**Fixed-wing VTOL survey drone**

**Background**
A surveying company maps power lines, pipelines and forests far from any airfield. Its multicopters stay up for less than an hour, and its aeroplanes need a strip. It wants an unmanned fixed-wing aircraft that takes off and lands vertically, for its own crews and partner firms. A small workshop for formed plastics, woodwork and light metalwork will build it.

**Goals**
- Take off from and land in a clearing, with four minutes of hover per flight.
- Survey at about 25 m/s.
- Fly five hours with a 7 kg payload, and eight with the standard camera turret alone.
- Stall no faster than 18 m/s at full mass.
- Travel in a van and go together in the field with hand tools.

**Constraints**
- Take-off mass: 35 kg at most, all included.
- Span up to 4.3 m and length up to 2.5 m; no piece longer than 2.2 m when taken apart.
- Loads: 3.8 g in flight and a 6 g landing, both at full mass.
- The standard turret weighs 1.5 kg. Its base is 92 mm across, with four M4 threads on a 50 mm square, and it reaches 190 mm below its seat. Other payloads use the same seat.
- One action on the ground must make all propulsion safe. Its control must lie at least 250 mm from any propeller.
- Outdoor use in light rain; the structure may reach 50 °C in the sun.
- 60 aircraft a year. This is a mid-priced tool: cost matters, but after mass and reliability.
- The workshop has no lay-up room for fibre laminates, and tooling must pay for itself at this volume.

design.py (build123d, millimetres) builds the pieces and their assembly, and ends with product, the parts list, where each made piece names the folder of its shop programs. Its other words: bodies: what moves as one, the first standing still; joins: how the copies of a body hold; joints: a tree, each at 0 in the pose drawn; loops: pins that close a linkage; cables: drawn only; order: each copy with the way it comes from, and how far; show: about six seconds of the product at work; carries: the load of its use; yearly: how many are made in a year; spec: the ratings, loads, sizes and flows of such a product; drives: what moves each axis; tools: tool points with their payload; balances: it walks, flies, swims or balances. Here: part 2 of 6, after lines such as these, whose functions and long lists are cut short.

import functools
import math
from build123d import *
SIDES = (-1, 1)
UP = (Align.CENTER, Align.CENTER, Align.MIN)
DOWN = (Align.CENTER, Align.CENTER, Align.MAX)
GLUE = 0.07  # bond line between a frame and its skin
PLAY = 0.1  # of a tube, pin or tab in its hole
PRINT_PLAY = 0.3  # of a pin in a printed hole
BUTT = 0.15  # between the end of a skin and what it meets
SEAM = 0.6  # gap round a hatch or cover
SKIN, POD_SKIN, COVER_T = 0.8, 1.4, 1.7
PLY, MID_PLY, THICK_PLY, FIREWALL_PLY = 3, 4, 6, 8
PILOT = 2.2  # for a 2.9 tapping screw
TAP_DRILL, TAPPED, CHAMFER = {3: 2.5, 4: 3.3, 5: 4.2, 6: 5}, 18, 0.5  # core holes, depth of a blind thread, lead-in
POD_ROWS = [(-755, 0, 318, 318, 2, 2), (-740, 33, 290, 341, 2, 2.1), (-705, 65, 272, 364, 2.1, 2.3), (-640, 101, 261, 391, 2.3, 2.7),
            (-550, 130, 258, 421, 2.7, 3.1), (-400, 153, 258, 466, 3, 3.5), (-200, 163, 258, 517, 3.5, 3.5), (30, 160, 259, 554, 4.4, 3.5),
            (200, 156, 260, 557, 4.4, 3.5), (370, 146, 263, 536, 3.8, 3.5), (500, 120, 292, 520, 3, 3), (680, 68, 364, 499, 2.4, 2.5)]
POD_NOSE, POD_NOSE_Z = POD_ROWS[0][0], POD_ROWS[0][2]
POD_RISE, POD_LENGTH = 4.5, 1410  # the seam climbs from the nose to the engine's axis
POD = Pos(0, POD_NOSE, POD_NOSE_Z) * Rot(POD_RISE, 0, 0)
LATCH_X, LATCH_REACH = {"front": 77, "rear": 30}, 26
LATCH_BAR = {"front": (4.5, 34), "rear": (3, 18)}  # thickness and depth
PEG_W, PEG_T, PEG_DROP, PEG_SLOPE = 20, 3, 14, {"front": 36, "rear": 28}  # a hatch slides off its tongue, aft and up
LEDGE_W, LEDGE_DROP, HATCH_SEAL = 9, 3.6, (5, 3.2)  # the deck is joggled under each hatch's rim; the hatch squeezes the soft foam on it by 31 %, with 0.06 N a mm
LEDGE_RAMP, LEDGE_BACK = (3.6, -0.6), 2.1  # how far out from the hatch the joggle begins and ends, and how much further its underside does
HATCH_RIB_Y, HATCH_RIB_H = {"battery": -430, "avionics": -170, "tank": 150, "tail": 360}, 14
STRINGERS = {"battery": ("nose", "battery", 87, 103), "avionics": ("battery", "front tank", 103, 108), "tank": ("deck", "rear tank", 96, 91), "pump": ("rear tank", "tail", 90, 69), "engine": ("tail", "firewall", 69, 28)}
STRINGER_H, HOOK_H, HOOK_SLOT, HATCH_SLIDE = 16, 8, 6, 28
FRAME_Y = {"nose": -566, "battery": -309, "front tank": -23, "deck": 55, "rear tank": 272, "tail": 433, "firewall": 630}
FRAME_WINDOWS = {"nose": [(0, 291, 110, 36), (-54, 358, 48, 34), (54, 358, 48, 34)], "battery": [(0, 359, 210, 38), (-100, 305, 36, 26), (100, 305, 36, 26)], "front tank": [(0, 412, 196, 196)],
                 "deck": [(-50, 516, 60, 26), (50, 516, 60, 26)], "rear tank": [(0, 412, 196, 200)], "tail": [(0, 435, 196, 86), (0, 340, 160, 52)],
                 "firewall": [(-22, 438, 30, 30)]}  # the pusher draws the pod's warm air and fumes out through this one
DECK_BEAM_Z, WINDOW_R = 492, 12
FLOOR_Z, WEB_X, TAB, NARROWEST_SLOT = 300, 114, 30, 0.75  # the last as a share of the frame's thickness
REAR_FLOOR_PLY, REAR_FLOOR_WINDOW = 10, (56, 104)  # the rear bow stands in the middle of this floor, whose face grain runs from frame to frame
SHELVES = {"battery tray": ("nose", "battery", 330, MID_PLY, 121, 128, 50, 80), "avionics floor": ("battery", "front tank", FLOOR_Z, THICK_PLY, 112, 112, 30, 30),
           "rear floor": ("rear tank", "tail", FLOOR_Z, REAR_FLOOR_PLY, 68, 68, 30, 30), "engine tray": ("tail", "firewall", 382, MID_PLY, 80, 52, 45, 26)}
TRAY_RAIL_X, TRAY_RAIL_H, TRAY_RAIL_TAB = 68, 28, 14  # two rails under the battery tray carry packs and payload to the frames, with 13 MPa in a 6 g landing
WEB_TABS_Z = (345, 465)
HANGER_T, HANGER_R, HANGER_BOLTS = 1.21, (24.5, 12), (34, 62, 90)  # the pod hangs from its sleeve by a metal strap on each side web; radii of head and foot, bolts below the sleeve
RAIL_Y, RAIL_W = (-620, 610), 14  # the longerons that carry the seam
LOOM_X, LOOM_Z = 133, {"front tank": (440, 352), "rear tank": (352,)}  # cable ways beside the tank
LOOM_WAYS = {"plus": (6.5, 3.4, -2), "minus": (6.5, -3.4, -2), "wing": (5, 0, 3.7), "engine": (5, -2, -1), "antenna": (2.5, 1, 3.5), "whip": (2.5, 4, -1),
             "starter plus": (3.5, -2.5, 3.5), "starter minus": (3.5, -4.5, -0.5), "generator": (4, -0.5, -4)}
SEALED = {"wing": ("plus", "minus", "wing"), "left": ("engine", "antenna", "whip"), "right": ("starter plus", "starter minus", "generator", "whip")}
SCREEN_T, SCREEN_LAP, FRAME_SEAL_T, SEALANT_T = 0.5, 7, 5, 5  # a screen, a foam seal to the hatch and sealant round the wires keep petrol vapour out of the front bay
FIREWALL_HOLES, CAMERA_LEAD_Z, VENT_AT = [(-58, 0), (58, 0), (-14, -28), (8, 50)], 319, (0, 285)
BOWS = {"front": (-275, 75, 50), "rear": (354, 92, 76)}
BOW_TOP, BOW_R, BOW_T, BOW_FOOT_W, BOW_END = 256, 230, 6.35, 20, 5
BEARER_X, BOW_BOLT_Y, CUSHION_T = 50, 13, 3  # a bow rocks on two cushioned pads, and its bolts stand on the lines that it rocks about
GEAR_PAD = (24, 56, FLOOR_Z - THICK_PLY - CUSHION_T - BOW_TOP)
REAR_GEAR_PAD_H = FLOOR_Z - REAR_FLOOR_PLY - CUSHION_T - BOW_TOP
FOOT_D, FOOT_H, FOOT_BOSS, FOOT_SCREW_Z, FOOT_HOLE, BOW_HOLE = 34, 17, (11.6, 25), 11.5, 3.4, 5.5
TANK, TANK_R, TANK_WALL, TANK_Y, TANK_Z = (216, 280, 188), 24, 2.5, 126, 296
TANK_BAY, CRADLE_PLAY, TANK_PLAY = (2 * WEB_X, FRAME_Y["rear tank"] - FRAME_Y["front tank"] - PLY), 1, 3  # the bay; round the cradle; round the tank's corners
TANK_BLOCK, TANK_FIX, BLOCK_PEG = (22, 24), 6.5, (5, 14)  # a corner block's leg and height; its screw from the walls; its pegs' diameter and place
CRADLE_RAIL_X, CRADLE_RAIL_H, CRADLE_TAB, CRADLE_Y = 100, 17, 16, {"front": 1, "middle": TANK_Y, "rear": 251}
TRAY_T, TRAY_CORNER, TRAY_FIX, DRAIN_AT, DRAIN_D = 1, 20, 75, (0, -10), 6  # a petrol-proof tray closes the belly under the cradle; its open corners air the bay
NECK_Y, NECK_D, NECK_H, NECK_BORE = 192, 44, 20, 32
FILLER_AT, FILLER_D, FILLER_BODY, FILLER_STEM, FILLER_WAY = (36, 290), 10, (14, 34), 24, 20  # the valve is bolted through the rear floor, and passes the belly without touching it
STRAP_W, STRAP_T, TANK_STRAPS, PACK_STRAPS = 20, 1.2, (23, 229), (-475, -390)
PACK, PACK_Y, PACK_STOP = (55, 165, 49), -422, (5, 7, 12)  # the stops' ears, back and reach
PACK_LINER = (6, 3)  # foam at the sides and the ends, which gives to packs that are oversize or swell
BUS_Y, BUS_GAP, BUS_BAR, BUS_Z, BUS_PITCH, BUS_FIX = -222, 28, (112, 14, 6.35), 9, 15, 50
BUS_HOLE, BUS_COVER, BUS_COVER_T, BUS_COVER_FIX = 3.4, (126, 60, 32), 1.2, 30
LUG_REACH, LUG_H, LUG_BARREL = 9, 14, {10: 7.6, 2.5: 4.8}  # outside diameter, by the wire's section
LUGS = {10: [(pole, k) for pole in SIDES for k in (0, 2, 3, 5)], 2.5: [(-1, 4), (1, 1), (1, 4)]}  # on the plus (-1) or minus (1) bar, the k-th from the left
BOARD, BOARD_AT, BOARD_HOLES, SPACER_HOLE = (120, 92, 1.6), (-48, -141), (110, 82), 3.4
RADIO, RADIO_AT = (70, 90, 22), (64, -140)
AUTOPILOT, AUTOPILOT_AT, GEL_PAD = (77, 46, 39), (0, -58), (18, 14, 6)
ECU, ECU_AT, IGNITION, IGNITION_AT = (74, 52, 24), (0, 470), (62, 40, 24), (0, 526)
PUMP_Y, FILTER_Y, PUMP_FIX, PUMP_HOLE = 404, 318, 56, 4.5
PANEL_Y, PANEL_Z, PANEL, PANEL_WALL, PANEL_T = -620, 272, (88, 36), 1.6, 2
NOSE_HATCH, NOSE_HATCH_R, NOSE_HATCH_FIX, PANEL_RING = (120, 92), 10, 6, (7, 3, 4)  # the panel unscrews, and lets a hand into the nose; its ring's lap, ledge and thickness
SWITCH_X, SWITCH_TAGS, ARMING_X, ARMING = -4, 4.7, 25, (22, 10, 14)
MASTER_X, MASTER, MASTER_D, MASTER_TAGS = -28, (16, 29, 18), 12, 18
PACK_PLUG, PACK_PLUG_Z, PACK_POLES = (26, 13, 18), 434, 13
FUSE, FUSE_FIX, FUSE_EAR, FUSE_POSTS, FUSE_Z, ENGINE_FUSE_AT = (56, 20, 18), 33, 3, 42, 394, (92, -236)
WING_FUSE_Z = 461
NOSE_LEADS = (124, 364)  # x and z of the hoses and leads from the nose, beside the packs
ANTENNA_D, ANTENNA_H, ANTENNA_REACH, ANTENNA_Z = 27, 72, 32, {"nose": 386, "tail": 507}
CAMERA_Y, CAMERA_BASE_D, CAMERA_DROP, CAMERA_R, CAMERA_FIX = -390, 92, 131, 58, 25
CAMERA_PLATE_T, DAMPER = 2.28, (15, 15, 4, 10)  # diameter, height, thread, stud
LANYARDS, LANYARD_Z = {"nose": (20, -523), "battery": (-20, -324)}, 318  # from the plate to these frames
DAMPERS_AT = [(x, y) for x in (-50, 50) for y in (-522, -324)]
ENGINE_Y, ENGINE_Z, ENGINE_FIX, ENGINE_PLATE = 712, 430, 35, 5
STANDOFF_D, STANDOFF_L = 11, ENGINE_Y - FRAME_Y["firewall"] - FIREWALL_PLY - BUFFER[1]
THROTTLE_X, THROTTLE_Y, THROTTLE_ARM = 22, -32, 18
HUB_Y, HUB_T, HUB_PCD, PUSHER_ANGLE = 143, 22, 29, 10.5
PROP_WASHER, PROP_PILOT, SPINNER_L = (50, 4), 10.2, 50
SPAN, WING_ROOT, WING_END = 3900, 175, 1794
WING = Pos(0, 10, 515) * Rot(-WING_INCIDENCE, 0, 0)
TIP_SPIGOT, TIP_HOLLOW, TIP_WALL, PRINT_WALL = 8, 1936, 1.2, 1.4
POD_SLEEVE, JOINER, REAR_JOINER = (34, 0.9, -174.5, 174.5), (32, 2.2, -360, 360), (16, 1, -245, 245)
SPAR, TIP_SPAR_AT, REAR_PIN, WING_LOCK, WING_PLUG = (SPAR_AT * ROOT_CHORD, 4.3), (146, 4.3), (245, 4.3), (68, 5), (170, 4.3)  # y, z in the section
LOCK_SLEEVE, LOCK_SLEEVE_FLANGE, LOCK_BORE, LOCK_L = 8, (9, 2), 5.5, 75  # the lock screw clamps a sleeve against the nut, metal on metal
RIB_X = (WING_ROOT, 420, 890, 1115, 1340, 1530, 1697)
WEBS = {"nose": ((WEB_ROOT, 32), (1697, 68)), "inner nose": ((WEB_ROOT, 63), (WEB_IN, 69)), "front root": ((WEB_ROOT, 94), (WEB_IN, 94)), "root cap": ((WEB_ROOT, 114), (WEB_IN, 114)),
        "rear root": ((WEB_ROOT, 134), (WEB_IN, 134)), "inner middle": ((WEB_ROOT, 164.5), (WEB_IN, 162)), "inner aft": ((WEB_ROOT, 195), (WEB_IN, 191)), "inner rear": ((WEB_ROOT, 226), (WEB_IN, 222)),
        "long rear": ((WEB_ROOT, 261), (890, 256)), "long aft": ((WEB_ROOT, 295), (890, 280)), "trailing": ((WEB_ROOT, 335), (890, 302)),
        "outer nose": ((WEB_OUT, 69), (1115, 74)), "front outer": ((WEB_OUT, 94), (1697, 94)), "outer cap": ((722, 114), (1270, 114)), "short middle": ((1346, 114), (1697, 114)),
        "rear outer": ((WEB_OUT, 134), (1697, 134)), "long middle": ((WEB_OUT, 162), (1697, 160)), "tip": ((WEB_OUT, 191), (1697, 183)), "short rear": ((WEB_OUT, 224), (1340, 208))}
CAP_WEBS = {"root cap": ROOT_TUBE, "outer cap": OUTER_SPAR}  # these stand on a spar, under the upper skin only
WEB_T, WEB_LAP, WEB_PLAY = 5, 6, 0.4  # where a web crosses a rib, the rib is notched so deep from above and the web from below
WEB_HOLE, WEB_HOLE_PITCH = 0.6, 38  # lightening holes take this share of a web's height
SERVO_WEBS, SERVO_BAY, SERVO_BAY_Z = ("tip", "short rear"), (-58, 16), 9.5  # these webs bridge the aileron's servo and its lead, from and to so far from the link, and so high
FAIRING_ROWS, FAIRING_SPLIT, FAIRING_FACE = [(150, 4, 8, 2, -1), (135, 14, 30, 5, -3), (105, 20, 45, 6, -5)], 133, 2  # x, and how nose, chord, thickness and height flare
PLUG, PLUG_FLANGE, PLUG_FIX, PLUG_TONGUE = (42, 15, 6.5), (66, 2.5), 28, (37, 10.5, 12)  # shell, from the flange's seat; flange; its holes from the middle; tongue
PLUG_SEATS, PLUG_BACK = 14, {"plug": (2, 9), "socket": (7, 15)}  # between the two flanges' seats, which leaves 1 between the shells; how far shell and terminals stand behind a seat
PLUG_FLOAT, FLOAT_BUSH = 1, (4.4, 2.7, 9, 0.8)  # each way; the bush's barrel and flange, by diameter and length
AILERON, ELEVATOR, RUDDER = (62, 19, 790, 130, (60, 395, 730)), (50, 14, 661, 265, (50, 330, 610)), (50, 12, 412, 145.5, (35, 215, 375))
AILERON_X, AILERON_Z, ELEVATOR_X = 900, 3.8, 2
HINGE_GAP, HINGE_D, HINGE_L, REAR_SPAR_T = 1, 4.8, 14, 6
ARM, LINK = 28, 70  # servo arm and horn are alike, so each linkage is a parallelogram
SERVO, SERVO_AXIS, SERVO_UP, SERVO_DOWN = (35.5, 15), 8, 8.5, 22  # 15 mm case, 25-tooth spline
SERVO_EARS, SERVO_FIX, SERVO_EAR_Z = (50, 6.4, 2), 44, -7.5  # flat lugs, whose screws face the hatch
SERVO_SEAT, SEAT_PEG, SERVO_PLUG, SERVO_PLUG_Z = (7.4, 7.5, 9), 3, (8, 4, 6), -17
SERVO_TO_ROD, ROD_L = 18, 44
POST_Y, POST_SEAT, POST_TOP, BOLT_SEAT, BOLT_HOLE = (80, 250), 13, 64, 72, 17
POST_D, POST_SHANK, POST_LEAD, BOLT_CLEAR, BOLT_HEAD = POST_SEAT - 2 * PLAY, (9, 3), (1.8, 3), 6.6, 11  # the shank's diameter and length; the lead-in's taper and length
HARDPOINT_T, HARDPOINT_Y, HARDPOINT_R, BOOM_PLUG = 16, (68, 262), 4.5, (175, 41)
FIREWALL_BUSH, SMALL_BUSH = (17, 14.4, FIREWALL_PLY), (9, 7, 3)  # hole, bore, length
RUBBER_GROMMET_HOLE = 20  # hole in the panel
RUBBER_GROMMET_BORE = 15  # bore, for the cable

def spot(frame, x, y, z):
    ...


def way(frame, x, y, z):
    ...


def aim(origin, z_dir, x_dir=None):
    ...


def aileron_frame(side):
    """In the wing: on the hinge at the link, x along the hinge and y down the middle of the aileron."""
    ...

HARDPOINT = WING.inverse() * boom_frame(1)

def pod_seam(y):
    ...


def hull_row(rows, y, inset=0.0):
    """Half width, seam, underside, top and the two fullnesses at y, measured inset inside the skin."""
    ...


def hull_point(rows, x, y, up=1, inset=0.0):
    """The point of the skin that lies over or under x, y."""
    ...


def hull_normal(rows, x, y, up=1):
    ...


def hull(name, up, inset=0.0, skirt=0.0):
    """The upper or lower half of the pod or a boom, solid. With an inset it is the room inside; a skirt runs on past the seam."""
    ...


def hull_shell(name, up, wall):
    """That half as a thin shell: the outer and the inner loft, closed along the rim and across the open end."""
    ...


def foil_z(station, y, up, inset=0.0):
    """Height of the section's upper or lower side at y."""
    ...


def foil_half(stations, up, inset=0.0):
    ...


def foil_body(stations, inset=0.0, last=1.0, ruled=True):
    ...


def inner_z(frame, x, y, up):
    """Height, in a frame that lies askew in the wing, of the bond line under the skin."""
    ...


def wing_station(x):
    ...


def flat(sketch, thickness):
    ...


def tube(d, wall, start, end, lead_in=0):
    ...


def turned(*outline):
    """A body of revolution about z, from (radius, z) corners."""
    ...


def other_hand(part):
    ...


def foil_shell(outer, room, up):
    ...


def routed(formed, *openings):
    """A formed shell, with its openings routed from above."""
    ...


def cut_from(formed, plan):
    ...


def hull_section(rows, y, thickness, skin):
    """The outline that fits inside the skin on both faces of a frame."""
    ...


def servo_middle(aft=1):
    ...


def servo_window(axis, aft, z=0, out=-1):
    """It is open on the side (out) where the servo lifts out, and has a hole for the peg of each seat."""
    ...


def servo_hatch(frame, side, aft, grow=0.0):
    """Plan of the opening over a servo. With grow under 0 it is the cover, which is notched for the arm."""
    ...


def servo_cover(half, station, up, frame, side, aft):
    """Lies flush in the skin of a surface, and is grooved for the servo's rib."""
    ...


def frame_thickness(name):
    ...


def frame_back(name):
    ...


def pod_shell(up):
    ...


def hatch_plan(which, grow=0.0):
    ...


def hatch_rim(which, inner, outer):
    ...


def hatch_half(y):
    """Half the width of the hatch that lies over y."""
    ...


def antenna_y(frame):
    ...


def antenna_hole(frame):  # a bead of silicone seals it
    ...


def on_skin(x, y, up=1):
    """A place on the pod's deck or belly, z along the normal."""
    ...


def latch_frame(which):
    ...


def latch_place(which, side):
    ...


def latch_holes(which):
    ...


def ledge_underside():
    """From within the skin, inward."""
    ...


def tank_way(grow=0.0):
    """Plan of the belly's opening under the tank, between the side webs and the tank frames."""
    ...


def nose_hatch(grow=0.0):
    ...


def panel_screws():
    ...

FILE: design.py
def make_switch_panel():  # lies flush in the belly, on four screws
    with BuildPart() as panel:
        with BuildSketch(Plane.XY.offset(PANEL_Z + PANEL_T)):
            with Locations((0, PANEL_Y)):
                RectangleRounded(*(v + 2 * PANEL_WALL for v in PANEL), 6 + PANEL_WALL)
        extrude(amount=-30)
        add(hull("pod", -1, POD_SKIN / 2), mode=Mode.INTERSECT)
        add(POD * cut_from(pod_shell(-1), nose_hatch(-SEAM)))
        with BuildSketch(Plane.XY.offset(PANEL_Z)):
            with Locations((0, PANEL_Y)):
                RectangleRounded(*PANEL, 6)
        extrude(amount=-30, mode=Mode.SUBTRACT)
        for x, d in ((SWITCH_X, 6), (MASTER_X, MASTER_D)):
            with Locations((x, PANEL_Y, PANEL_Z)):
                Cylinder((d + PRINT_PLAY) / 2, 6, mode=Mode.SUBTRACT)
        with Locations((ARMING_X, PANEL_Y, PANEL_Z)):
            Box(ARMING[0] + PRINT_PLAY, ARMING[1] + PRINT_PLAY, 6, mode=Mode.SUBTRACT)
        with Locations(*panel_screws()):
            Cylinder(1.7, 6, mode=Mode.SUBTRACT)
    return panel.part


def make_panel_ring():  # bonded in the belly, round the panel's opening
    (lap, ledge, thick), room = PANEL_RING, hull("pod", -1, POD_SKIN + GLUE)
    with BuildPart() as rim:
        extrude(POD * (nose_hatch(lap) - nose_hatch(-ledge)), amount=100, dir=way(POD, 0, 0, -1))
        add(Pos(0, 0, thick) * room, mode=Mode.SUBTRACT)
        with Locations(*panel_screws()):
            Cylinder(NOSE_HATCH_FIX, 10, align=DOWN)
            Cylinder(PILOT / 2, 22, mode=Mode.SUBTRACT)
        add(room, mode=Mode.INTERSECT)
    return rim.part


def hatch(which):
    with BuildPart() as lid:
        add(cut_from(pod_shell(1), hatch_plan(which)))
        if which == "rear":
            extrude(antenna_hole("tail"), amount=300, mode=Mode.SUBTRACT)
        for place, d, depth in latch_holes(which):
            with Locations(place):
                Cylinder(d / 2, depth, align=DOWN, mode=Mode.SUBTRACT)
    return lid.part


def make_front_hatch():
    return hatch("front")


def make_rear_hatch():
    return hatch("rear")


def peg_frame(which):
    return "nose" if which == "front" else "deck"


def peg_top(frame):
    return round(hull_point(POD_ROWS, PEG_W / 2, FRAME_Y[frame], 1, POD_SKIN).Z) - PEG_DROP


def hatch_over(frame):
    return "front" if FRAME_Y[frame] < FRAME_Y["deck"] else "rear"


def peg_slope(frame):
    return math.radians(PEG_SLOPE[hatch_over(frame)])


def hatch_tongue(which):
    frame = peg_frame(which)
    y, top, rise, thick = frame_back(frame), peg_top(frame), math.tan(peg_slope(frame)), PEG_T / math.cos(peg_slope(frame))
    tip, root, heel = -PLY - 4, LEDGE_W + 10, LEDGE_W + 36
    corners = [(tip, tip * rise - thick / 2), (tip, tip * rise - thick), (1, rise - thick), (heel, heel * rise / 2 - thick), (heel, 60), (root, 60), (root, root * rise), (-PLY, -PLY * rise)]
    with BuildPart() as tongue:
        with BuildSketch(Plane.YZ):
            Polygon(*[(y + aft, top + up) for aft, up in corners], align=None)
        extrude(amount=PEG_W / 2, both=True)
        add(hull("pod", 1, POD_SKIN + GLUE), mode=Mode.INTERSECT)
    return tongue.part


def make_front_tongue():
    return hatch_tongue("front")


def make_rear_tongue():
    return hatch_tongue("rear")


def stringer_x(bay, y):
    front, rear, x0, x1 = STRINGERS[bay]
    return x0 + (x1 - x0) * (y - frame_back(front)) / (FRAME_Y[rear] - frame_back(front))


def stringer_slant(bay):
    return math.atan(stringer_x(bay, 1) - stringer_x(bay, 0))


def stringer_top(bay, y):
    return hull_point(POD_ROWS, stringer_x(bay, y) + PLY / 2, y, 1, POD_SKIN + GLUE).Z


def hook_top(bay):
    return round(stringer_top(bay, frame_back(STRINGERS[bay][0]))) - PEG_DROP


def stringer(bay):  # bonded to its hatch while it is hooked in, so that the hook draws the seal down
    """x runs aft from the back of its frame, and y is up. Hook and tail slope as the hatch slides."""
    front, rear, *_ = STRINGERS[bay]
    y0, rise, stretch, hook = frame_back(front), math.tan(peg_slope(front)), 1 / math.cos(stringer_slant(bay)), hook_top(bay)
    tip, root = -2 * PLY, LEDGE_W + 11 if front in ("nose", "deck") else 1
    end = FRAME_Y[rear] - y0 - (LATCH_REACH + 14 if rear == "firewall" else 6)
    top = [(aft, stringer_top(bay, y0 + aft)) for aft in (root + (end - root) * k / 8 for k in range(9))]
    low = [(aft, stringer_top(bay, y0 + aft) - STRINGER_H) for aft in (end - 32, end / 2, 56)]
    heel = [(root + 4, hook + root * rise / 2 - HOOK_H)]
    if bay == "tank":  # a lobe stands before the wing's lock screw, which can't back out under a closed hatch
        y, z = in_section(WING_LOCK)
        heel = [(y - y0 + 14, z + 12), (y - y0 + 4, z - 4), (y - y0 - 6, z - 4)]
    corners = [top[-1], (end, top[-1][1] - 2.5), *low, *heel, (1, hook + rise - HOOK_H), (tip, hook + tip * rise - HOOK_H), (tip, hook + tip * rise - 2), (-PLY, hook - PLY * rise), (root, hook + root * rise), top[0]]
    with BuildSketch() as outline:
        with BuildLine():
            Spline(*[(aft * stretch, z) for aft, z in top])
            Polyline(*[(aft * stretch, z) for aft, z in corners])
        make_face()
    return flat(outline.sketch, PLY)


def make_battery_stringer():
    return stringer("battery")


def make_avionics_stringer():
    return stringer("avionics")


def make_tank_stringer():
    return stringer("tank")


def make_pump_stringer():
    return stringer("pump")


def make_engine_stringer():
    return stringer("engine")


def bay_at(y):
    return next(bay for bay, (_, rear, *_) in STRINGERS.items() if y < FRAME_Y[rear])


def hatch_rib(name):  # holds a hatch's arch between its stringers
    y = HATCH_RIB_Y[name]
    section, half = hull_section(POD_ROWS, y, PLY, POD_SKIN), min(stringer_x(bay_at(y), v) for v in (y, y + PLY)) - PLY / 2 - GLUE
    with BuildSketch() as outline:
        with Locations((0, pod_seam(y))):
            Rectangle(2 * half, 300, align=(Align.CENTER, Align.MIN))
        add(section, mode=Mode.INTERSECT)
        add(Pos(0, -HATCH_RIB_H) * section, mode=Mode.SUBTRACT)
    return flat(outline.sketch, PLY)


def make_battery_hatch_rib():
    return hatch_rib("battery")


def make_avionics_hatch_rib():
    return hatch_rib("avionics")


def make_tank_hatch_rib():
    return hatch_rib("tank")


def make_tail_hatch_rib():
    return hatch_rib("tail")


def latch_bar(which):
    y, x, top = FRAME_Y[latch_frame(which)], LATCH_X[which], round(latch_place(which, 1).position.Z)
    with BuildPart() as bar:
        with Locations((0, y, top - LATCH_BAR[which][1])):
            Box(2 * x, LATCH_BAR[which][0], 60, align=(Align.CENTER, Align.MAX, Align.MIN))
        with Locations(*[(s * x, y - LATCH_REACH / 2 - 4, top - 18) for s in SIDES]):
            Box(16, LATCH_REACH + 8, 40, align=UP)
        add(hull("pod", 1, POD_SKIN + GLUE), mode=Mode.INTERSECT)
        ledge = POD * extrude(hatch_rim(which, -LEDGE_W - 0.5, ledge_underside()[0][0]), amount=300, mode=Mode.PRIVATE)
        add(ledge.split(Plane.XY.offset(top - 10)), mode=Mode.SUBTRACT)  # room for the deck's ledge
        if which == "front":  # room for the rear hatch's tongue
            with Locations((0, y, peg_top("deck") - PEG_T - 5)):
                Box(PEG_W + 4, 16, 40, align=UP, mode=Mode.SUBTRACT)
        with Locations(*[latch_place(which, s) for s in SIDES]):
            Cylinder(2.5, 13, align=DOWN, mode=Mode.SUBTRACT)  # M4 insert
    return bar.part


def make_front_latch_bar():
    return latch_bar("front")


def make_rear_latch_bar():
    return latch_bar("rear")


def make_antenna_bracket():
    with BuildPart() as bracket:
        with BuildSketch(Plane.YZ):
            Polygon((-ANTENNA_REACH, 0), (12, 0), (12, -12), (-10, -12), (3 - ANTENNA_REACH, -28), (-ANTENNA_REACH, -28), align=None)
        extrude(amount=12, both=True)
        with Locations((0, -19, -3)):
            Box(18, 20, 30, align=DOWN, mode=Mode.SUBTRACT)
        Hole(3.5)  # M6 insert
    return bracket.part


def make_antenna_cup():  # bonded under the rear hatch, so that the antenna comes off with it
    r = ANTENNA_D / 2 + SEAM
    with BuildPart() as cup:
        with Locations((0, antenna_y("tail"), ANTENNA_Z["tail"])):
            add(turned((3.5, -10), (7, -10), (8, -2), (r + 1.6, -2), (r + 1.6, 4), (r + 6, 10), (r + 6, 40), (r, 40), (r, 0), (3.5, 0)))  # M6 insert
        add(hull("pod", 1, POD_SKIN + GLUE), mode=Mode.INTERSECT)
    return cup.part


def pod_frame(name):
    y, t = FRAME_Y[name], frame_thickness(name)
    with BuildSketch() as outline:
        add(hull_section(POD_ROWS, y, t, POD_SKIN))
        for x, z, wide, high in FRAME_WINDOWS[name]:
            with Locations((x, z)):
                RectangleRounded(wide, high, WINDOW_R, mode=Mode.SUBTRACT)
        for front, rear, top, thick, _, _, *tabs in SHELVES.values():
            for x in [x for end, x in zip((front, rear), tabs) if end == name]:
                with Locations(*[(s * x, top - thick - PLAY) for s in SIDES]):  # the tab lies on the slot's floor, and adhesive fills the rest
                    Rectangle(TAB + 2 * PLAY, max(thick + 2 * PLAY, NARROWEST_SLOT * t), align=(Align.CENTER, Align.MIN), mode=Mode.SUBTRACT)
        if name not in ("deck", "firewall"):  # notches for the longerons
            with Locations(*[(s * hull_row(POD_ROWS, y + t / 2, POD_SKIN)[0], pod_seam(y + t / 2)) for s in SIDES]):
                Rectangle(2 * RAIL_W + 2, MID_PLY + 0.35, mode=Mode.SUBTRACT)
        if name not in ("nose", "deck", "firewall"):  # under a hatch it carries the ledge
            with BuildSketch(mode=Mode.SUBTRACT):
                with Locations((0, pod_seam(y))):
                    Rectangle(2 * (hatch_half(y) + ledge_underside()[0][0]), 300, align=(Align.CENTER, Align.MIN))
                add(hull_section(POD_ROWS, y, t, POD_SKIN + LEDGE_DROP), mode=Mode.SUBTRACT)
        if name in ("front tank", "rear tank"):
            with Locations(*[(s * (WEB_X + MID_PLY / 2), z) for s in SIDES for z in WEB_TABS_Z]):
                Rectangle(MID_PLY + 2 * PLAY, TAB + 2 * PLAY, mode=Mode.SUBTRACT)
            with Locations(*[(s * LOOM_X, z) for s in SIDES for z in LOOM_Z[name]]):
                Circle(RUBBER_GROMMET_HOLE / 2, mode=Mode.SUBTRACT)
            with Locations(*[(s * (WEB_X - BLOCK_PEG[1]), TANK_Z + TANK_BLOCK[1] / 2) for s in SIDES]):
                Circle((BLOCK_PEG[0] + PLAY) / 2, mode=Mode.SUBTRACT)
        if name in LANYARDS:  # the battery tray's rails, and a lanyard
            with Locations(*[(s * TRAY_RAIL_X, tray_rail_z()) for s in SIDES]):
                Rectangle(MID_PLY + 2 * PLAY, TRAY_RAIL_TAB + 2 * PLAY, mode=Mode.SUBTRACT)
            with Locations((LANYARDS[name][0], LANYARD_Z)):
                Circle(1.5, mode=Mode.SUBTRACT)
        for bay in [bay for bay, (front, *_) in STRINGERS.items() if front == name]:  # slots for the stringers' hooks
            with Locations(*[(s * stringer_x(bay, y), hook_top(bay) + PLAY) for s in SIDES]):
                Rectangle(HOOK_SLOT, HOOK_H + PLY * math.tan(peg_slope(name)) + 1, align=(Align.CENTER, Align.MAX), mode=Mode.SUBTRACT)
        if name in ("nose", "deck"):  # slot for a hatch's tongue
            with Locations((0, peg_top(name) + PLAY)):
                Rectangle(PEG_W + 1, PEG_T / math.cos(peg_slope(name)) + PLY * math.tan(peg_slope(name)) + 1, align=(Align.CENTER, Align.MAX), mode=Mode.SUBTRACT)
        if name == "deck":
            with Locations((0, DECK_BEAM_Z)):
                Rectangle(2 * WEB_X, 100, align=(Align.CENTER, Align.MIN), mode=Mode.INTERSECT)
        if name == "battery":
            with Locations((0, PACK_PLUG_Z)):
                with GridLocations(PACK[0], 0, 4, 1):
                    Rectangle(PACK_PLUG[0] + 2 * PLAY, PACK_PLUG[1] + 2 * PLAY, mode=Mode.SUBTRACT)
            with Locations(*[(s * PACK[0] + e * FUSE_FIX, z) for s in SIDES for e in SIDES for z in (FUSE_Z, WING_FUSE_Z)]):
                Circle(SPACER_HOLE / 2, mode=Mode.SUBTRACT)
            with Locations(*[(s * NOSE_LEADS[0], NOSE_LEADS[1]) for s in SIDES]):
                Circle(SMALL_BUSH[0] / 2, mode=Mode.SUBTRACT)
            with Locations((0, CAMERA_LEAD_Z)):
                SlotOverall(20, 12, mode=Mode.SUBTRACT)
        if name == "firewall":
            with Locations((0, ENGINE_Z)):
                with GridLocations(2 * ENGINE_FIX, 2 * ENGINE_FIX, 2, 2):
                    Circle(3, mode=Mode.SUBTRACT)
                with Locations((THROTTLE_X - 2, THROTTLE_ARM - 1)):  # throttle link
                    RectangleRounded(18, 22, 5, mode=Mode.SUBTRACT)
                with Locations(*FIREWALL_HOLES):  # leads and fuel hose
                    Circle(FIREWALL_BUSH[0] / 2, mode=Mode.SUBTRACT)
    return flat(outline.sketch, t)


def make_nose_frame():
    return pod_frame("nose")


def make_battery_frame():
    return pod_frame("battery")


def make_front_tank_frame():  # the adhesive fills its slots and notches
    return pod_frame("front tank")


def make_frame_seal():  # on the front tank frame and the deck's ledges, from rim seal to rim seal; the hatch squeezes it by a quarter
    y = FRAME_Y["front tank"]
    half, seal = hatch_half(y), HATCH_SEAL[0] + SEAM - LEDGE_RAMP[1]
    with BuildSketch() as outline:
        for inside, depth in ((seal, LEDGE_DROP - GLUE), (LEDGE_W, POD_SKIN + LEDGE_DROP)):
            with BuildSketch():
                with Locations((0, pod_seam(y))):
                    Rectangle(2 * (half - inside), 300, align=(Align.CENTER, Align.MIN))
                add(hull_section(POD_ROWS, y, PLY, PLAY), mode=Mode.INTERSECT)
                add(hull_section(POD_ROWS, y, PLY, depth), mode=Mode.SUBTRACT)
    return flat(outline.sketch, FRAME_SEAL_T)


def sealant(which):  # fills a grommet round its wires
    with BuildSketch() as outline:
        Circle((RUBBER_GROMMET_BORE - GLUE) / 2)
        for d, out, up in (LOOM_WAYS[name] for name in SEALED[which]):
            with Locations((out, up)):
                Circle(d / 2, mode=Mode.SUBTRACT)
    return flat(outline.sketch, SEALANT_T)


def make_tank_screen():
    (x, z, wide, high), = FRAME_WINDOWS["front tank"]
    with BuildSketch() as outline:
        with Locations((x, z)):
            RectangleRounded(wide + 2 * SCREEN_LAP, high + 2 * SCREEN_LAP, WINDOW_R + SCREEN_LAP)
    return flat(outline.sketch, SCREEN_T)


def make_deck_beam():
    return pod_frame("deck")


def make_rear_tank_frame():
    return pod_frame("rear tank")


def make_tail_frame():
    return pod_frame("tail")


def make_firewall():
    return pod_frame("firewall")


def shelf(name, holes=(), slots=(), windows=()):
    """holes: (places, diameter); slots and windows: (x, y, width, length)."""
    front, rear, _, thick, half0, half1, tab0, tab1 = SHELVES[name]
    y0, y1 = frame_back(front), FRAME_Y[rear]
    with BuildSketch() as outline:
        Polygon((-half0, y0), (half0, y0), (half1, y1), (-half1, y1), align=None)
        for frame, x in ((front, tab0), (rear, tab1)):
            with Locations(*[(s * x, FRAME_Y[frame] + frame_thickness(frame) / 2) for s in SIDES]):
                Rectangle(TAB, frame_thickness(frame))
        for places, d in holes:
            with Locations(*places):
                Circle(d / 2, mode=Mode.SUBTRACT)
        for x, y, wide, long in slots:
            with Locations((x, y)):
                Rectangle(wide, long, mode=Mode.SUBTRACT)
        for x, y, wide, long in windows:
            with Locations((x, y)):
                RectangleRounded(wide, long, WINDOW_R, mode=Mode.SUBTRACT)
    return flat(outline.sketch, thick)


def square(x, y, half_x, half_y):
    return [(x + a * half_x, y + b * half_y) for a in SIDES for b in SIDES]


def bow_bolts(which):
    return square(0, BOWS[which][0], BEARER_X, BOW_BOLT_Y)


def board_posts():
    return square(*BOARD_AT, BOARD_HOLES[0] / 2, BOARD_HOLES[1] / 2)


def make_battery_tray():
    straps = [(s * (2 * PACK[0] + STRAP_T / 2), y, MID_PLY, STRAP_W + 2) for s in SIDES for y in PACK_STRAPS]
    holes = [(DAMPERS_AT, 4.5), (square(0, CAMERA_Y, CAMERA_FIX, CAMERA_FIX), 10)]
    return shelf("battery tray", holes, straps, [(s * x, y, wide, 66) for s in SIDES for x, y, wide in ((31, -462, 46), (90, -462, 26), (90, -378, 26))] + [(0, -536, 44, 32), (0, -358, 60, 30)])


def tray_rail_z():
    return SHELVES["battery tray"][2] - MID_PLY - TRAY_RAIL_H / 2


def make_tray_rail():
    y0, y1 = frame_back("nose"), FRAME_Y["battery"]
    with BuildSketch() as outline:
        with Locations(((y0 + y1) / 2, tray_rail_z())):
            Rectangle(y1 - y0, TRAY_RAIL_H)
            Rectangle(y1 - y0 + 2 * PLY, TRAY_RAIL_TAB)
        with Locations(*[(y, tray_rail_z() + TRAY_RAIL_H / 2) for y in PACK_STRAPS]):
            Rectangle(STRAP_W + 2, 2 * (STRAP_T + 0.3), mode=Mode.SUBTRACT)
    return flat(outline.sketch, MID_PLY)


def pack_pocket(side, end, grown):
    """A U round one end of the four packs: its inside lies so far from their side and their end, and it is so much wider and longer outside."""
    half, reach = 2 * PACK[0] + side, PACK_STOP[2]
    with BuildSketch() as outline:
        with Locations((0, -reach)):
            Rectangle(2 * (half + grown[0]), reach + end + grown[1], align=(Align.CENTER, Align.MIN))
            Rectangle(2 * half, reach + end, align=(Align.CENTER, Align.MIN), mode=Mode.SUBTRACT)
        if side:
            fillet(outline.vertices().group_by(Axis.Y)[-1], grown[1])
    return flat(outline.sketch, THICK_PLY)


def make_pack_stop():
    return pack_pocket(*PACK_LINER, PACK_STOP[:2])


def make_pack_liner():
    return pack_pocket(0, 0, PACK_LINER)


def fuse_screws():
    return [(ENGINE_FUSE_AT[0], ENGINE_FUSE_AT[1] + e * FUSE_FIX) for e in SIDES]


def make_avionics_floor():
    return shelf("avionics floor", [(bow_bolts("front"), BOW_HOLE), (board_posts() + fuse_screws(), SPACER_HOLE)], windows=[(*BOARD_AT, 92, 70), (*RADIO_AT, 48, 66), (0, BUS_Y, 84, 30), (*AUTOPILOT_AT, 26, 44), (0, BOWS["front"][0], 44, 32)])


def cradle_screws():
    return square(0, TANK_Y, *(v / 2 - TANK_FIX for v in TANK_BAY))


def cradle_tabs():
    """Where a rail's tabs stand in the floor."""
    return [CRADLE_Y["front"] + 2, CRADLE_Y["rear"] - 2]

def make_tank_floor():
    with BuildSketch() as outline:
        with Locations((0, TANK_Y)):
            RectangleRounded(*(v - 2 * CRADLE_PLAY for v in TANK_BAY), 2)
            with GridLocations(96, CRADLE_Y["rear"] - TANK_Y, 2, 2):
                RectangleRounded(84, 102, WINDOW_R, mode=Mode.SUBTRACT)
        with Locations(*cradle_screws()):
            Circle(2.25, mode=Mode.SUBTRACT)
        with Locations(*[(s * WEB_X, y) for s in SIDES for y in TANK_STRAPS]):
            Rectangle(2 * WEB_X - TANK[0], STRAP_W + 2, mode=Mode.SUBTRACT)
        with Locations(*[(s * CRADLE_RAIL_X, y) for s in SIDES for y in cradle_tabs()]):
            Rectangle(MID_PLY + 2 * PLAY, CRADLE_TAB + 2 * PLAY, mode=Mode.SUBTRACT)
    return flat(outline.sketch, MID_PLY)


def make_cradle_rail():
    top = TANK_Z - MID_PLY
    with BuildSketch() as outline:
        with Locations((TANK_Y, top)):
            Rectangle(TANK_BAY[1] - 2 * CRADLE_PLAY, CRADLE_RAIL_H, align=(Align.CENTER, Align.MAX))
        with Locations(*[(y, top) for y in cradle_tabs()]):
            Rectangle(CRADLE_TAB, 2 * MID_PLY)
        with Locations(*[(y, top) for y in TANK_STRAPS]):
            Rectangle(STRAP_W + 2, STRAP_T + 0.3, align=(Align.CENTER, Align.MAX), mode=Mode.SUBTRACT)
        with Locations(*[(y, top - CRADLE_RAIL_H / 2) for y in CRADLE_Y.values()]):
            Rectangle(PLY + 2 * PLAY, CRADLE_TAB / 2 + 2 * PLAY, mode=Mode.SUBTRACT)
    return flat(outline.sketch, MID_PLY)


def tray_screws():
    """Beside the front and the rear bearer: z out of the tray, y toward the bearer."""
    places = []
    for end, which in zip(SIDES, ("front", "rear")):
        for x in (s * TRAY_FIX for s in SIDES):
            y = CRADLE_Y[which] + end * (PLY / 2 - PLY - SERVO_EAR_Z)
            normal = Vector(hull_normal(POD_ROWS, x, y, -1).X, 0, hull_normal(POD_ROWS, x, y, -1).Z)
            places.append(aim(hull_point(POD_ROWS, x, y, -1), normal, normal.cross(Vector(0, end, 0))))
    return places


def tray_seats():
    return [at * aim((0, -PLY - SERVO_EAR_Z, -TRAY_T - GLUE - SERVO_SEAT[1] / 2), (0, 1, 0), (1, 0, 0)) for at in tray_screws()]


def cradle_bearer(which):
    y, top, half = CRADLE_Y[which], TANK_Z - MID_PLY, CRADLE_RAIL_X - MID_PLY / 2
    keel = hull_point(POD_ROWS, 0, y, -1, TRAY_T).Z
    with BuildSketch() as outline:
        with Locations((0, top)):
            Rectangle(2 * half, 60, align=(Align.CENTER, Align.MAX))
        add(hull_section(POD_ROWS, y - PLY / 2, PLY, TRAY_T), mode=Mode.INTERSECT)
        with Locations((0, top - CRADLE_RAIL_H / 2)):
            Rectangle(2 * (half + MID_PLY), CRADLE_TAB / 2)
        with Locations((0, keel)):  # a leak runs through to the drain
            Circle(DRAIN_D / 2, mode=Mode.SUBTRACT)
        with Locations((0, (top + keel) / 2 + 1)):
            with GridLocations(26, 0, 5, 1):
                Circle(7, mode=Mode.SUBTRACT)
        for seat in [seat.position for seat in tray_seats() if abs(seat.position.Y - y) < PLY]:
            with Locations((seat.X, seat.Z)):
                Circle((SEAT_PEG + PLAY) / 2, mode=Mode.SUBTRACT)
    return flat(outline.sketch, PLY)


def make_front_cradle_bearer():
    return cradle_bearer("front")


def make_middle_cradle_bearer():
    return cradle_bearer("middle")


def make_rear_cradle_bearer():
    return cradle_bearer("rear")


def tray_holes():
    return [(POD.inverse() * place * Pos(0, 0, 2), d, 5) for place, d in (*((at, 3.2) for at in tray_screws()), (on_skin(*DRAIN_AT, -1), DRAIN_D))]


def make_tank_tray():
    with BuildPart() as tray:
        add(cut_from(POD.inverse() * hull_shell("pod", -1, TRAY_T), tank_way(-SEAM)))
        for place, d, depth in tray_holes():
            with Locations(place):
                Cylinder(d / 2, depth, align=DOWN, mode=Mode.SUBTRACT)
    return tray.part


def make_tank_block():  # pegged and bonded in a corner of the tank's bay
    (leg, high), (peg, along), centre = TANK_BLOCK, BLOCK_PEG, WEB_X - TANK[0] / 2 + TANK_R
    with BuildPart() as block:
        with BuildSketch():
            Rectangle(leg, leg, align=(Align.MIN, Align.MIN))
            with Locations((centre, centre)):
                Circle(TANK_R + TANK_PLAY, mode=Mode.SUBTRACT)
            with Locations((TANK_FIX, TANK_FIX)):
                Circle(2.5, mode=Mode.SUBTRACT)  # M4 insert
        extrude(amount=high)
        with Locations(aim((along, 0, high / 2), (0, -1, 0)), aim((0, along, high / 2), (-1, 0, 0))):
            Cylinder(peg / 2, PLY - 0.2, align=UP)
    return block.part


def pump_screws():
    return [(s * PUMP_FIX, y) for y in (FILTER_Y, PUMP_Y) for s in SIDES]


def make_rear_floor():
    holes = [(bow_bolts("rear"), BOW_HOLE), ([VENT_AT], SMALL_BUSH[0]), ([FILLER_AT], FILLER_D + 2 * PLAY), (pump_screws(), PUMP_HOLE)]
    return shelf("rear floor", holes, windows=[(0, BOWS["rear"][0], *REAR_FLOOR_WINDOW)])


def throttle_bracket_x():
    return THROTTLE_X - SERVO_TO_ROD - PLY


def make_engine_tray():
    return shelf("engine tray", slots=[(throttle_bracket_x() + PLY / 2, FRAME_Y["firewall"], PLY + PLAY, 2 * (TAB + PLAY))],
                 windows=[(0, ECU_AT[1], 48, 30), (0, 566, 76, 26), *[(s * 30, 606, 30, 26) for s in SIDES]])


def make_throttle_bracket():
    axis, foot = ENGINE_Y + THROTTLE_Y - LINK, SHELVES["engine tray"][2]
    with BuildSketch() as outline:
        with Locations((axis + servo_middle(-1), foot)):
            Rectangle(SERVO_EARS[0] + 6, ENGINE_Z - foot + SERVO[1] / 2, align=(Align.CENTER, Align.MIN))
        with Locations((FRAME_Y["firewall"] - TAB, foot)):  # its tab lies in a notch in the tray's rear edge
            Rectangle(TAB - PLY, SHELVES["engine tray"][3], align=(Align.MIN, Align.MAX))
        add(servo_window(axis, -1, ENGINE_Z, out=1), mode=Mode.SUBTRACT)
    return flat(outline.sketch, PLY)


def in_section(at):
    """y and z of a point of the wing's section."""
    p = spot(WING, 0, *at)
    return p.Y, p.Z


def hanger_bolts():
    y, z = in_section(SPAR)
    return [(y, z - drop) for drop in HANGER_BOLTS]


def make_side_web():
    y0, y1 = frame_back("front tank"), FRAME_Y["rear tank"]
    crown, sill = ([(y, hull_point(POD_ROWS, WEB_X + MID_PLY, y, up, inset).Z - clear) for y in (y0 + (y1 - y0) * k / 6 for k in range(7))]
                   for up, inset, clear in ((1, POD_SKIN + LEDGE_DROP, 1), (-1, POD_SKIN + GLUE, 0)))
    with BuildSketch() as outline:
        with BuildLine():
            Spline(*crown)
            Spline(*sill)
            Line(crown[0], sill[0])
            Line(crown[-1], sill[-1])
        make_face()
        with Locations(*[(y, z) for y in (y0 - PLY / 2, y1 + PLY / 2) for z in WEB_TABS_Z]):
            Rectangle(PLY, TAB)
        for at, d in ((SPAR, POD_SLEEVE[0]), (REAR_PIN, REAR_JOINER[0]), (WING_LOCK, LOCK_SLEEVE)):
            with Locations(in_section(at)):
                Circle((d + PLAY) / 2, mode=Mode.SUBTRACT)
        with Locations(*hanger_bolts()):
            Circle(1.55, mode=Mode.SUBTRACT)
        with Locations(*[(y, TANK_Z + TANK_BLOCK[1] / 2) for y in (y0 + BLOCK_PEG[1], y1 - BLOCK_PEG[1])]):
            Circle((BLOCK_PEG[0] + PLAY) / 2, mode=Mode.SUBTRACT)
        with Locations((52, 382), (198, 382)):
            RectangleRounded(108, 156, 2 * WINDOW_R, mode=Mode.SUBTRACT)
    return flat(outline.sketch, MID_PLY)


def hull_of(r0, r1, apart):
    """Two circles, at the origin and along x, and the tangents between them."""
    lean = math.asin((r0 - r1) / apart)
    with BuildSketch() as outline:
        Polygon(*[(x + r * math.sin(lean), s * r * math.cos(lean)) for s in SIDES for x, r in ((0, r0), (apart, r1))[::-s]], align=None)
        for x, r in ((0, r0), (apart, r1)):
            with Locations((x, 0)):
                Circle(r)
    return outline.sketch


def make_wing_hanger():  # bonded and bolted to a side web; 150 MPa over the sleeve at 3.8 g with the full payload
    with BuildSketch() as outline:
        add(hull_of(*HANGER_R, HANGER_BOLTS[-1]))
        Circle((POD_SLEEVE[0] + PLAY) / 2, mode=Mode.SUBTRACT)
        with Locations(*[(drop, 0) for drop in HANGER_BOLTS]):
            Circle(1.55, mode=Mode.SUBTRACT)
    return flat(outline.sketch, HANGER_T)


def make_lock_sleeve():  # bonded in a side web and a fairing
    (flange, t), r, long, c = LOCK_SLEEVE_FLANGE, LOCK_SLEEVE / 2, WING_ROOT - WEB_X, CHAMFER / 2
    return turned((LOCK_BORE / 2, -t), (flange, -t), (flange, 0), (r, 0), (r, long - c), (r - c, long), (LOCK_BORE / 2, long))


def make_longeron():
    stations = [RAIL_Y[0] + (RAIL_Y[1] - RAIL_Y[0]) * k / 40 for k in range(41)]
    edge = [(hull_row(POD_ROWS, y, POD_SKIN + GLUE)[0] - 0.12, (y - POD_NOSE) / math.cos(math.radians(POD_RISE))) for y in stations]
    with BuildSketch() as outline:
        with BuildLine():
            Spline(*edge)
            Spline(*[(x - RAIL_W, y) for x, y in edge])
            for x, y in (edge[0], edge[-1]):
                Line((x, y), (x - RAIL_W, y))
        make_face()
    return flat(outline.sketch, MID_PLY)


def make_pod_sleeve():
    return tube(*POD_SLEEVE)


def make_joiner():
    return tube(*JOINER, CHAMFER)


def make_rear_joiner():
    return tube(*REAR_JOINER, CHAMFER)


def fairing_stations():
    _, nose, chord, thick, camber, _ = wing_station(WING_ROOT)
    return [(WING_ROOT - BUTT, nose, chord, thick, camber, 0)] + [(x, nose - ahead, chord + longer, thick + fuller, camber, rise) for x, ahead, longer, fuller, rise in FAIRING_ROWS]


@functools.cache
def root_fairing():
    """The blend from the pod's shoulder to the right wing. The root socket lies in a pocket of its face, on two screwed shoulders."""
    stations, seat = fairing_stations(), Plane.YZ.offset(WING_ROOT - PLUG_SEATS)
    long, wide = PLUG_FLANGE[0] + 4 * PLUG_FLOAT, PLUG[1] + 4 * PLUG_FLOAT
    with BuildPart() as fairing:
        add(foil_body(stations, ruled=False))
        add(foil_body([(WING_ROOT - FAIRING_FACE, *stations[0][1:]), *stations[1:-1], (stations[-1][0] - 1, *stations[-1][1:])], PRINT_WALL + 0.2, 0.96, False), mode=Mode.SUBTRACT)
        with Locations(seat.location * Pos(*WING_PLUG, -PLY)):
            Box(long + 2 * PRINT_WALL, wide + 2 * PRINT_WALL, PLY + PLUG_SEATS - FAIRING_FACE / 2, align=UP)
            with GridLocations(2 * PLUG_FIX, 0, 2, 1):
                Cylinder(4, 5, align=DOWN)
        with Locations(seat.location * Pos(*WING_PLUG, 0)):
            Box(long, wide, 2 * PLUG_SEATS, align=UP, mode=Mode.SUBTRACT)
            Box(PLUG[0] + 4 * PLUG_FLOAT, wide, 4 * PLY, mode=Mode.SUBTRACT)
            with GridLocations(2 * PLUG_FIX, 0, 2, 1):
                Cylinder(PILOT / 2, 18, mode=Mode.SUBTRACT)
        add(WING.inverse() * Pos(GLUE, 0, GLUE) * hull("pod", 1), mode=Mode.SUBTRACT)
        with BuildSketch(Plane.YZ.offset(WING_ROOT)):
            for at, d in ((SPAR, POD_SLEEVE[0]), (REAR_PIN, REAR_JOINER[0]), (WING_LOCK, LOCK_SLEEVE)):
                with Locations(at):
                    Circle((d + PLAY) / 2)
        extrude(amount=-2 * FAIRING_FACE, mode=Mode.SUBTRACT)
    return fairing.part


def fairing_part(keep):  # in two parts to fit the printer
    with BuildPart() as part:
        add(root_fairing())
        split(bisect_by=Plane((0, FAIRING_SPLIT, 0), z_dir=(0, 1, 0)), keep=keep)
    return part.part


def make_right_front_fairing():
    return fairing_part(Keep.BOTTOM)


def make_right_rear_fairing():
    return fairing_part(Keep.TOP)


def make_left_front_fairing():
    return other_hand(make_right_front_fairing())


def make_left_rear_fairing():
    return other_hand(make_right_rear_fairing())


def bow_edge(which):
    """x and width at the corners of a bow's plan. The width falls with the moment, so that the whole leaf bends alike."""
    _, half, wide = BOWS[which]
    shoulder, foot = BEARER_X + GEAR_PAD[0] / 2, half + BOW_R
    return [(shoulder, wide), (foot - (foot - shoulder) * BOW_FOOT_W / wide, BOW_FOOT_W), (foot + 2 * BOW_T, BOW_FOOT_W)]


def bow(which):
    (_, half, wide), knee = BOWS[which], BOW_TOP - BOW_T - BOW_R
    with BuildPart() as spring:
        with BuildSketch(Plane.XZ):
            with BuildLine():
                for r in (BOW_R, BOW_R + BOW_T):
                    Line((-half, knee + r), (half, knee + r))
                    for s in SIDES:
                        CenterArc((s * half, knee), r, 45 - 45 * s, 90)
                        Line((s * (half + r), knee), (s * (half + r), BOW_END))
                for s in SIDES:
                    Line((s * (half + BOW_R), BOW_END), (s * (half + BOW_R + BOW_T), BOW_END))
            make_face()
        extrude(amount=wide, both=True)
        with BuildSketch():
            Polygon(*[(a * x, b * w / 2) for a, b in ((1, 1), (1, -1), (-1, -1), (-1, 1)) for x, w in bow_edge(which)[::a * b]], align=None)
        extrude(amount=BOW_TOP + 1, dir=(0, 0, 1), mode=Mode.INTERSECT)
        with Locations(*[(*at, BOW_TOP) for at in square(0, 0, BEARER_X, BOW_BOLT_Y)]):
            Hole(BOW_HOLE / 2, BOW_T)
        with Locations(aim((0, 0, FOOT_SCREW_Z), (1, 0, 0))):
            Cylinder(FOOT_HOLE / 2, 4 * BOW_R, mode=Mode.SUBTRACT)
    return spring.part


def make_front_bow():
    return bow("front")


def make_rear_bow():
    return bow("rear")


def bearer(high):
    with BuildPart() as pad:
        Box(*GEAR_PAD[:2], high, align=UP)
        with GridLocations(0, 2 * BOW_BOLT_Y, 1, 2):
            Hole(BOW_HOLE / 2)
    return pad.part


def make_gear_pad():
    return bearer(GEAR_PAD[2])


def make_rear_gear_pad():
    return bearer(REAR_GEAR_PAD_H)


def make_gear_cushion():
    return bearer(CUSHION_T)


def make_foot():
    with BuildPart() as foot:
        add(turned((0, 0), (FOOT_D / 2, 0), (FOOT_D / 2 - 0.2, 3), (FOOT_D / 2 - 4, 6), (0, 7)))
        with BuildSketch():
            RectangleRounded(*FOOT_BOSS, 2)
        extrude(amount=FOOT_H)
        with Locations((0, 0, BOW_END)):
            Box(BOW_T + PLAY, BOW_FOOT_W + 2 * PLAY, FOOT_H, align=UP, mode=Mode.SUBTRACT)
        with Locations(aim((0, 0, FOOT_SCREW_Z), (1, 0, 0))):
            Cylinder(FOOT_HOLE / 2, FOOT_D, mode=Mode.SUBTRACT)
    return foot.part


def tank_body(inset=0.0):
    with BuildPart() as body:
        with Locations((0, 0, TANK[2] / 2)):
            Box(*(v - 2 * inset for v in TANK))
        fillet(body.edges(), TANK_R - inset)
        with Locations((0, NECK_Y - TANK_Y, TANK[2] - 10)):
            Cylinder(NECK_D / 2 - inset, NECK_H + 10 - inset, align=UP)
        fillet(body.edges().sort_by(Axis.Z)[-1], 6 - inset)
        fillet([edge for edge in body.edges().filter_by(GeomType.CIRCLE) if edge.is_closed and abs(edge.center().Z - TANK[2] + inset) < 0.01], 3 + inset)
    return body.part


def make_fuel_tank():  # holds 10 litres
    with BuildPart() as tank:
        add(tank_body())
        add(tank_body(TANK_WALL), mode=Mode.SUBTRACT)
        with Locations((0, NECK_Y - TANK_Y, TANK[2] + NECK_H)):
            Hole(NECK_BORE / 2, 6)
    return tank.part


def bus_terminals():
    return [(k - 2.5) * BUS_PITCH for k in range(6)]


def make_bus_bar():
    with BuildPart() as bar:
        with BuildSketch():
            RectangleRounded(*BUS_BAR[:2], 3)
        extrude(amount=BUS_BAR[2])
        with Locations(*[(x, 0) for x in bus_terminals()]):
            Hole(2.5)  # M5
        with GridLocations(2 * BUS_FIX, 0, 2, 1):
            Hole(BUS_HOLE / 2)
    return bar.part


def make_bus_carrier():
    with BuildPart() as carrier:
        with BuildSketch():
            RectangleRounded(BUS_BAR[0] + 10, 2 * BUS_GAP - 4, 5)
        extrude(amount=2)
        Box(BUS_BAR[0] + 6, 2, BUS_Z + 14, align=UP)  # wall between the poles
        with GridLocations(2 * BUS_FIX, BUS_GAP, 2, 2):
            Box(12, BUS_BAR[1], BUS_Z, align=UP)
            Hole(PILOT / 2)
        with GridLocations(2 * BUS_COVER_FIX, 0, 2, 1):  # posts for the cover
            Cylinder(3.5, BUS_COVER[2] - BUS_COVER_T, align=UP)
            with Locations((0, 0, BUS_COVER[2])):
                Hole(PILOT / 2, 14)
    return carrier.part


def lug_at(pole, k):
    """Where the k-th lug of the plus (-1) or minus (1) bar takes its wire."""
    return bus_terminals()[k], pole * (BUS_GAP / 2 + LUG_REACH)


def make_bus_cover():  # keeps tools, screws and water off the bars
    with BuildPart() as cover:
        for inset, mode in ((0, Mode.ADD), (BUS_COVER_T, Mode.SUBTRACT)):
            with BuildSketch():
                RectangleRounded(BUS_COVER[0] - 2 * inset, BUS_COVER[1] - 2 * inset, 6 - inset)
            extrude(amount=BUS_COVER[2] - inset, mode=mode)
        for section, lugs in LUGS.items():  # the leads are threaded through before their lugs are crimped on
            with Locations(*[lug_at(*at) for at in lugs]):
                Hole(LUG_BARREL[section] / 2)
        with GridLocations(2 * BUS_COVER_FIX, 0, 2, 1):
            Hole(1.6)
    return cover.part


def make_power_board():
    with BuildPart() as board:
        Box(*BOARD, align=UP)
        with GridLocations(*BOARD_HOLES, 2, 2):
            Hole(1.6)
    return board.part


def make_camera_plate():
    ends = sorted({y - CAMERA_Y for _, y in DAMPERS_AT})
    with BuildSketch() as outline:
        with Locations((0, sum(ends) / 2)):
            RectangleRounded(2 * DAMPERS_AT[-1][0] + 20, ends[1] - ends[0] + 20, 10)
        with Locations(*[(x, y - CAMERA_Y) for x, y in DAMPERS_AT], *square(0, 0, CAMERA_FIX, CAMERA_FIX)):
            Circle(2.25, mode=Mode.SUBTRACT)
        with Locations(*[(x, y - CAMERA_Y) for x, y in LANYARDS.values()]):
            Circle(1.5, mode=Mode.SUBTRACT)
        Circle(18, mode=Mode.SUBTRACT)
        with Locations((0, ends[0] / 2 - 15)):
            RectangleRounded(76, 82, WINDOW_R, mode=Mode.SUBTRACT)
        with Locations((0, ends[1] - 19)):
            SlotOverall(50, 22, mode=Mode.SUBTRACT)
    return flat(outline.sketch, CAMERA_PLATE_T)


def tapped_end(d, z, inward, drilled=0, tapped=TAPPED):
    """Corners of a tapped hole in the end face at z, from its mouth inward; a blind one ends in the drill's point."""
    core = TAP_DRILL[d] / 2
    corners = [(d / 2, 0), (d / 2, tapped), (core, tapped), *([(core, drilled), (0, drilled + 0.6 * core)] if drilled else [])]
    return [(r, z + inward * depth) for r, depth in corners]


def make_engine_standoff():  # M5 at both ends
    r, c = STANDOFF_D / 2, CHAMFER
    return turned((r - c, 0), (r, c), (r, STANDOFF_L - c), (r - c, STANDOFF_L), *tapped_end(5, STANDOFF_L, -1), *tapped_end(5, 0, 1)[::-1])


def make_prop_washer():
    with BuildPart() as washer:
        r, t = PROP_WASHER[0] / 2, PROP_WASHER[1]
        add(turned((PROP_PILOT / 2, 0), (r - CHAMFER, 0), (r, CHAMFER), (r, t - CHAMFER), (r - CHAMFER, t), (PROP_PILOT / 2, t)))
        with PolarLocations(HUB_PCD / 2, 4):
            Hole(2.75)
    return washer.part


# ---------------------------------------------------------------- wing

def wing_half(up, inset=0.0, past=0.0):
    bays = [WING_ROOT + (WING_END - WING_ROOT) * k / 7 for k in range(1, 7)]
    return foil_half([wing_station(x) for x in (WING_ROOT - past, *bays, WING_END - BUTT + past)], up, inset)


@functools.cache
def wing_shell(up):
    return foil_shell(wing_half(up), wing_half(up, SKIN, 5), up)


def aileron_notch():
    a, b = -AILERON[3] - 1.5, AILERON[2] - AILERON[3] + 1.5
    with BuildSketch() as bay:
        Polygon(*[tuple(spot(aileron_frame(1), x, y, 0))[:2] for x, y in ((a, AILERON[0] + 8), (a, -HINGE_GAP - 0.2), (b, -HINGE_GAP - 0.2), (b, AILERON[0] + 8))], align=None)
        fillet(bay.vertices(), 2)
    return bay.sketch


def wing_openings(up):
    with BuildSketch() as openings:
        for y in POST_Y:
            p = spot(HARDPOINT, 0, y, inner_z(HARDPOINT, 0, y, up))
            with Locations((p.X, p.Y)):
                Circle(BOLT_HOLE / 2 if up > 0 else POST_D / 2 + 1)
        if up < 0:
            with Locations(tuple(spot(HARDPOINT, 0, *BOOM_PLUG))[:2]):
                RectangleRounded(PLUG[1] + 4 * PLUG_FLOAT, PLUG_FLANGE[0] + 4 * PLUG_FLOAT, 2)
            add(servo_hatch(aileron_frame(1), 1, 1))
    return [aileron_notch(), openings.sketch]


@functools.cache
def wing_skin(up):
    return routed(wing_shell(up), *wing_openings(up))


def make_right_upper_wing_skin():
    return wing_skin(1)


def make_right_lower_wing_skin():
    return wing_skin(-1)


def make_left_upper_wing_skin():
    return other_hand(wing_skin(1))


def make_left_lower_wing_skin():
    return other_hand(wing_skin(-1))


def make_right_aileron_servo_cover():
    return servo_cover(wing_half, wing_station, -1, aileron_frame(1), 1, 1)


def make_left_aileron_servo_cover():
    return other_hand(make_right_aileron_servo_cover())


def web_y(name, x):
    (x0, y0), (x1, y1) = WEBS[name]
    return y0 + (y1 - y0) * (x - x0) / (x1 - x0)


def web_slant(name):
    (x0, y0), (x1, y1) = WEBS[name]
    return math.atan2(y1 - y0, x1 - x0)


def web_z(name, x, up):
    """Height of a web's upper or lower edge."""
    if up < 0 and name in CAP_WEBS:
        return SPAR[1] + CAP_WEBS[name][0] / 2 + GLUE
    return up * min(up * foil_z(wing_station(x), web_y(name, x) + e * WEB_T / 2, up, SKIN + GLUE) for e in SIDES)


def web_lap(name, x):
    """Height at which a web and a rib that it crosses are halved into each other."""
    low, high = (web_z(name, x, up) for up in SIDES)
    return max(high - WEB_LAP, (low + high) / 2)


def over_servo(name, x):
    """Where a web crosses the plane x of the aileron's linkage: the roof of the servo's bay, and the lap with the servo's rib."""
    frame = aileron_frame(1)
    a, b = (spot(frame.inverse(), *end, AILERON_Z) for end in WEBS[name])
    roof = spot(frame, x, a.Y + (b.Y - a.Y) * (x - a.X) / (b.X - a.X), SERVO_BAY_Z)
    return roof, Vector(roof.X, web_y(name, roof.X), (roof.Z + web_z(name, roof.X, 1)) / 2)


def web_crosses(name, x):
    return WEBS[name][0][0] < x < WEBS[name][1][0]


def web_holes(name):
    """The lightening holes lie evenly spaced in each bay."""
    (x0, _), (x1, _) = WEBS[name]
    ends = [x0, *(x for x in RIB_X if web_crosses(name, x)), x1]
    holes = [(a + b + PLY) / 2 + (k - (count - 1) / 2) * WEB_HOLE_PITCH for a, b in zip(ends, ends[1:]) for count in [int((b - a - WEB_T) / WEB_HOLE_PITCH)] for k in range(count)]
    bay = [over_servo(name, x)[0].X for x in SERVO_BAY] if name in SERVO_WEBS else (0, 0)
    return [x for x in holes if web_z(name, x, 1) - web_z(name, x, -1) > 3 * WEB_T and not bay[0] - WEB_HOLE_PITCH / 2 < x < bay[1] + WEB_HOLE_PITCH / 2]


def wing_web(name):
    """x runs along it from the aircraft's middle, and y is up."""
    (x0, _), (x1, _) = WEBS[name]
    stretch, short = 1 / math.cos(web_slant(name)), WEB_T / 2 * abs(math.tan(web_slant(name)))
    stations = [x0 + short + (x1 - x0 - 2 * short) * k / 8 for k in range(9)]
    with BuildSketch() as outline:
        Polygon(*[(x * stretch, web_z(name, x, up)) for up in SIDES for x in stations[::-up]], align=None)
        for x in [x + PLY / 2 for x in RIB_X if web_crosses(name, x)]:
            with Locations((x * stretch, web_lap(name, x) + PLAY)):
                Rectangle(PLY + WEB_PLAY, 100, align=(Align.CENTER, Align.MAX), mode=Mode.SUBTRACT)
        for x in web_holes(name):
            low, high = (web_z(name, x, up) for up in SIDES)
            with Locations((x * stretch, (low + high) / 2)):
                Circle(min(round(WEB_HOLE * (high - low)), WEB_HOLE_PITCH - 14) / 2, mode=Mode.SUBTRACT)
        if name in SERVO_WEBS:
            (a, _), (b, _), (_, lap) = (over_servo(name, x) for x in (*SERVO_BAY, -SERVO_TO_ROD - PLY / 2))
            with Locations(((a.X + b.X) / 2 * stretch, a.Z)):
                Rectangle(b.X - a.X, 100, align=(Align.CENTER, Align.MAX), mode=Mode.SUBTRACT)
            with Locations((lap.X * stretch, lap.Z + 2 * PLAY)):
                Rectangle(PLY + 2 * WEB_PLAY, 100, align=(Align.CENTER, Align.MAX), mode=Mode.SUBTRACT)
    return flat(outline.sketch, WEB_T)


def make_nose_web():
    return wing_web("nose")


def make_inner_nose_web():
    return wing_web("inner nose")


def make_front_root_web():
    return wing_web("front root")


def make_root_cap_web():
    return wing_web("root cap")


def make_rear_root_web():
    return wing_web("rear root")


def make_inner_middle_web():
    return wing_web("inner middle")


def make_inner_aft_web():
    return wing_web("inner aft")


def make_inner_rear_web():
    return wing_web("inner rear")


def make_long_rear_web():
    return wing_web("long rear")


def make_long_aft_web():
    return wing_web("long aft")


def make_trailing_web():
    return wing_web("trailing")


def make_outer_nose_web():
    return wing_web("outer nose")
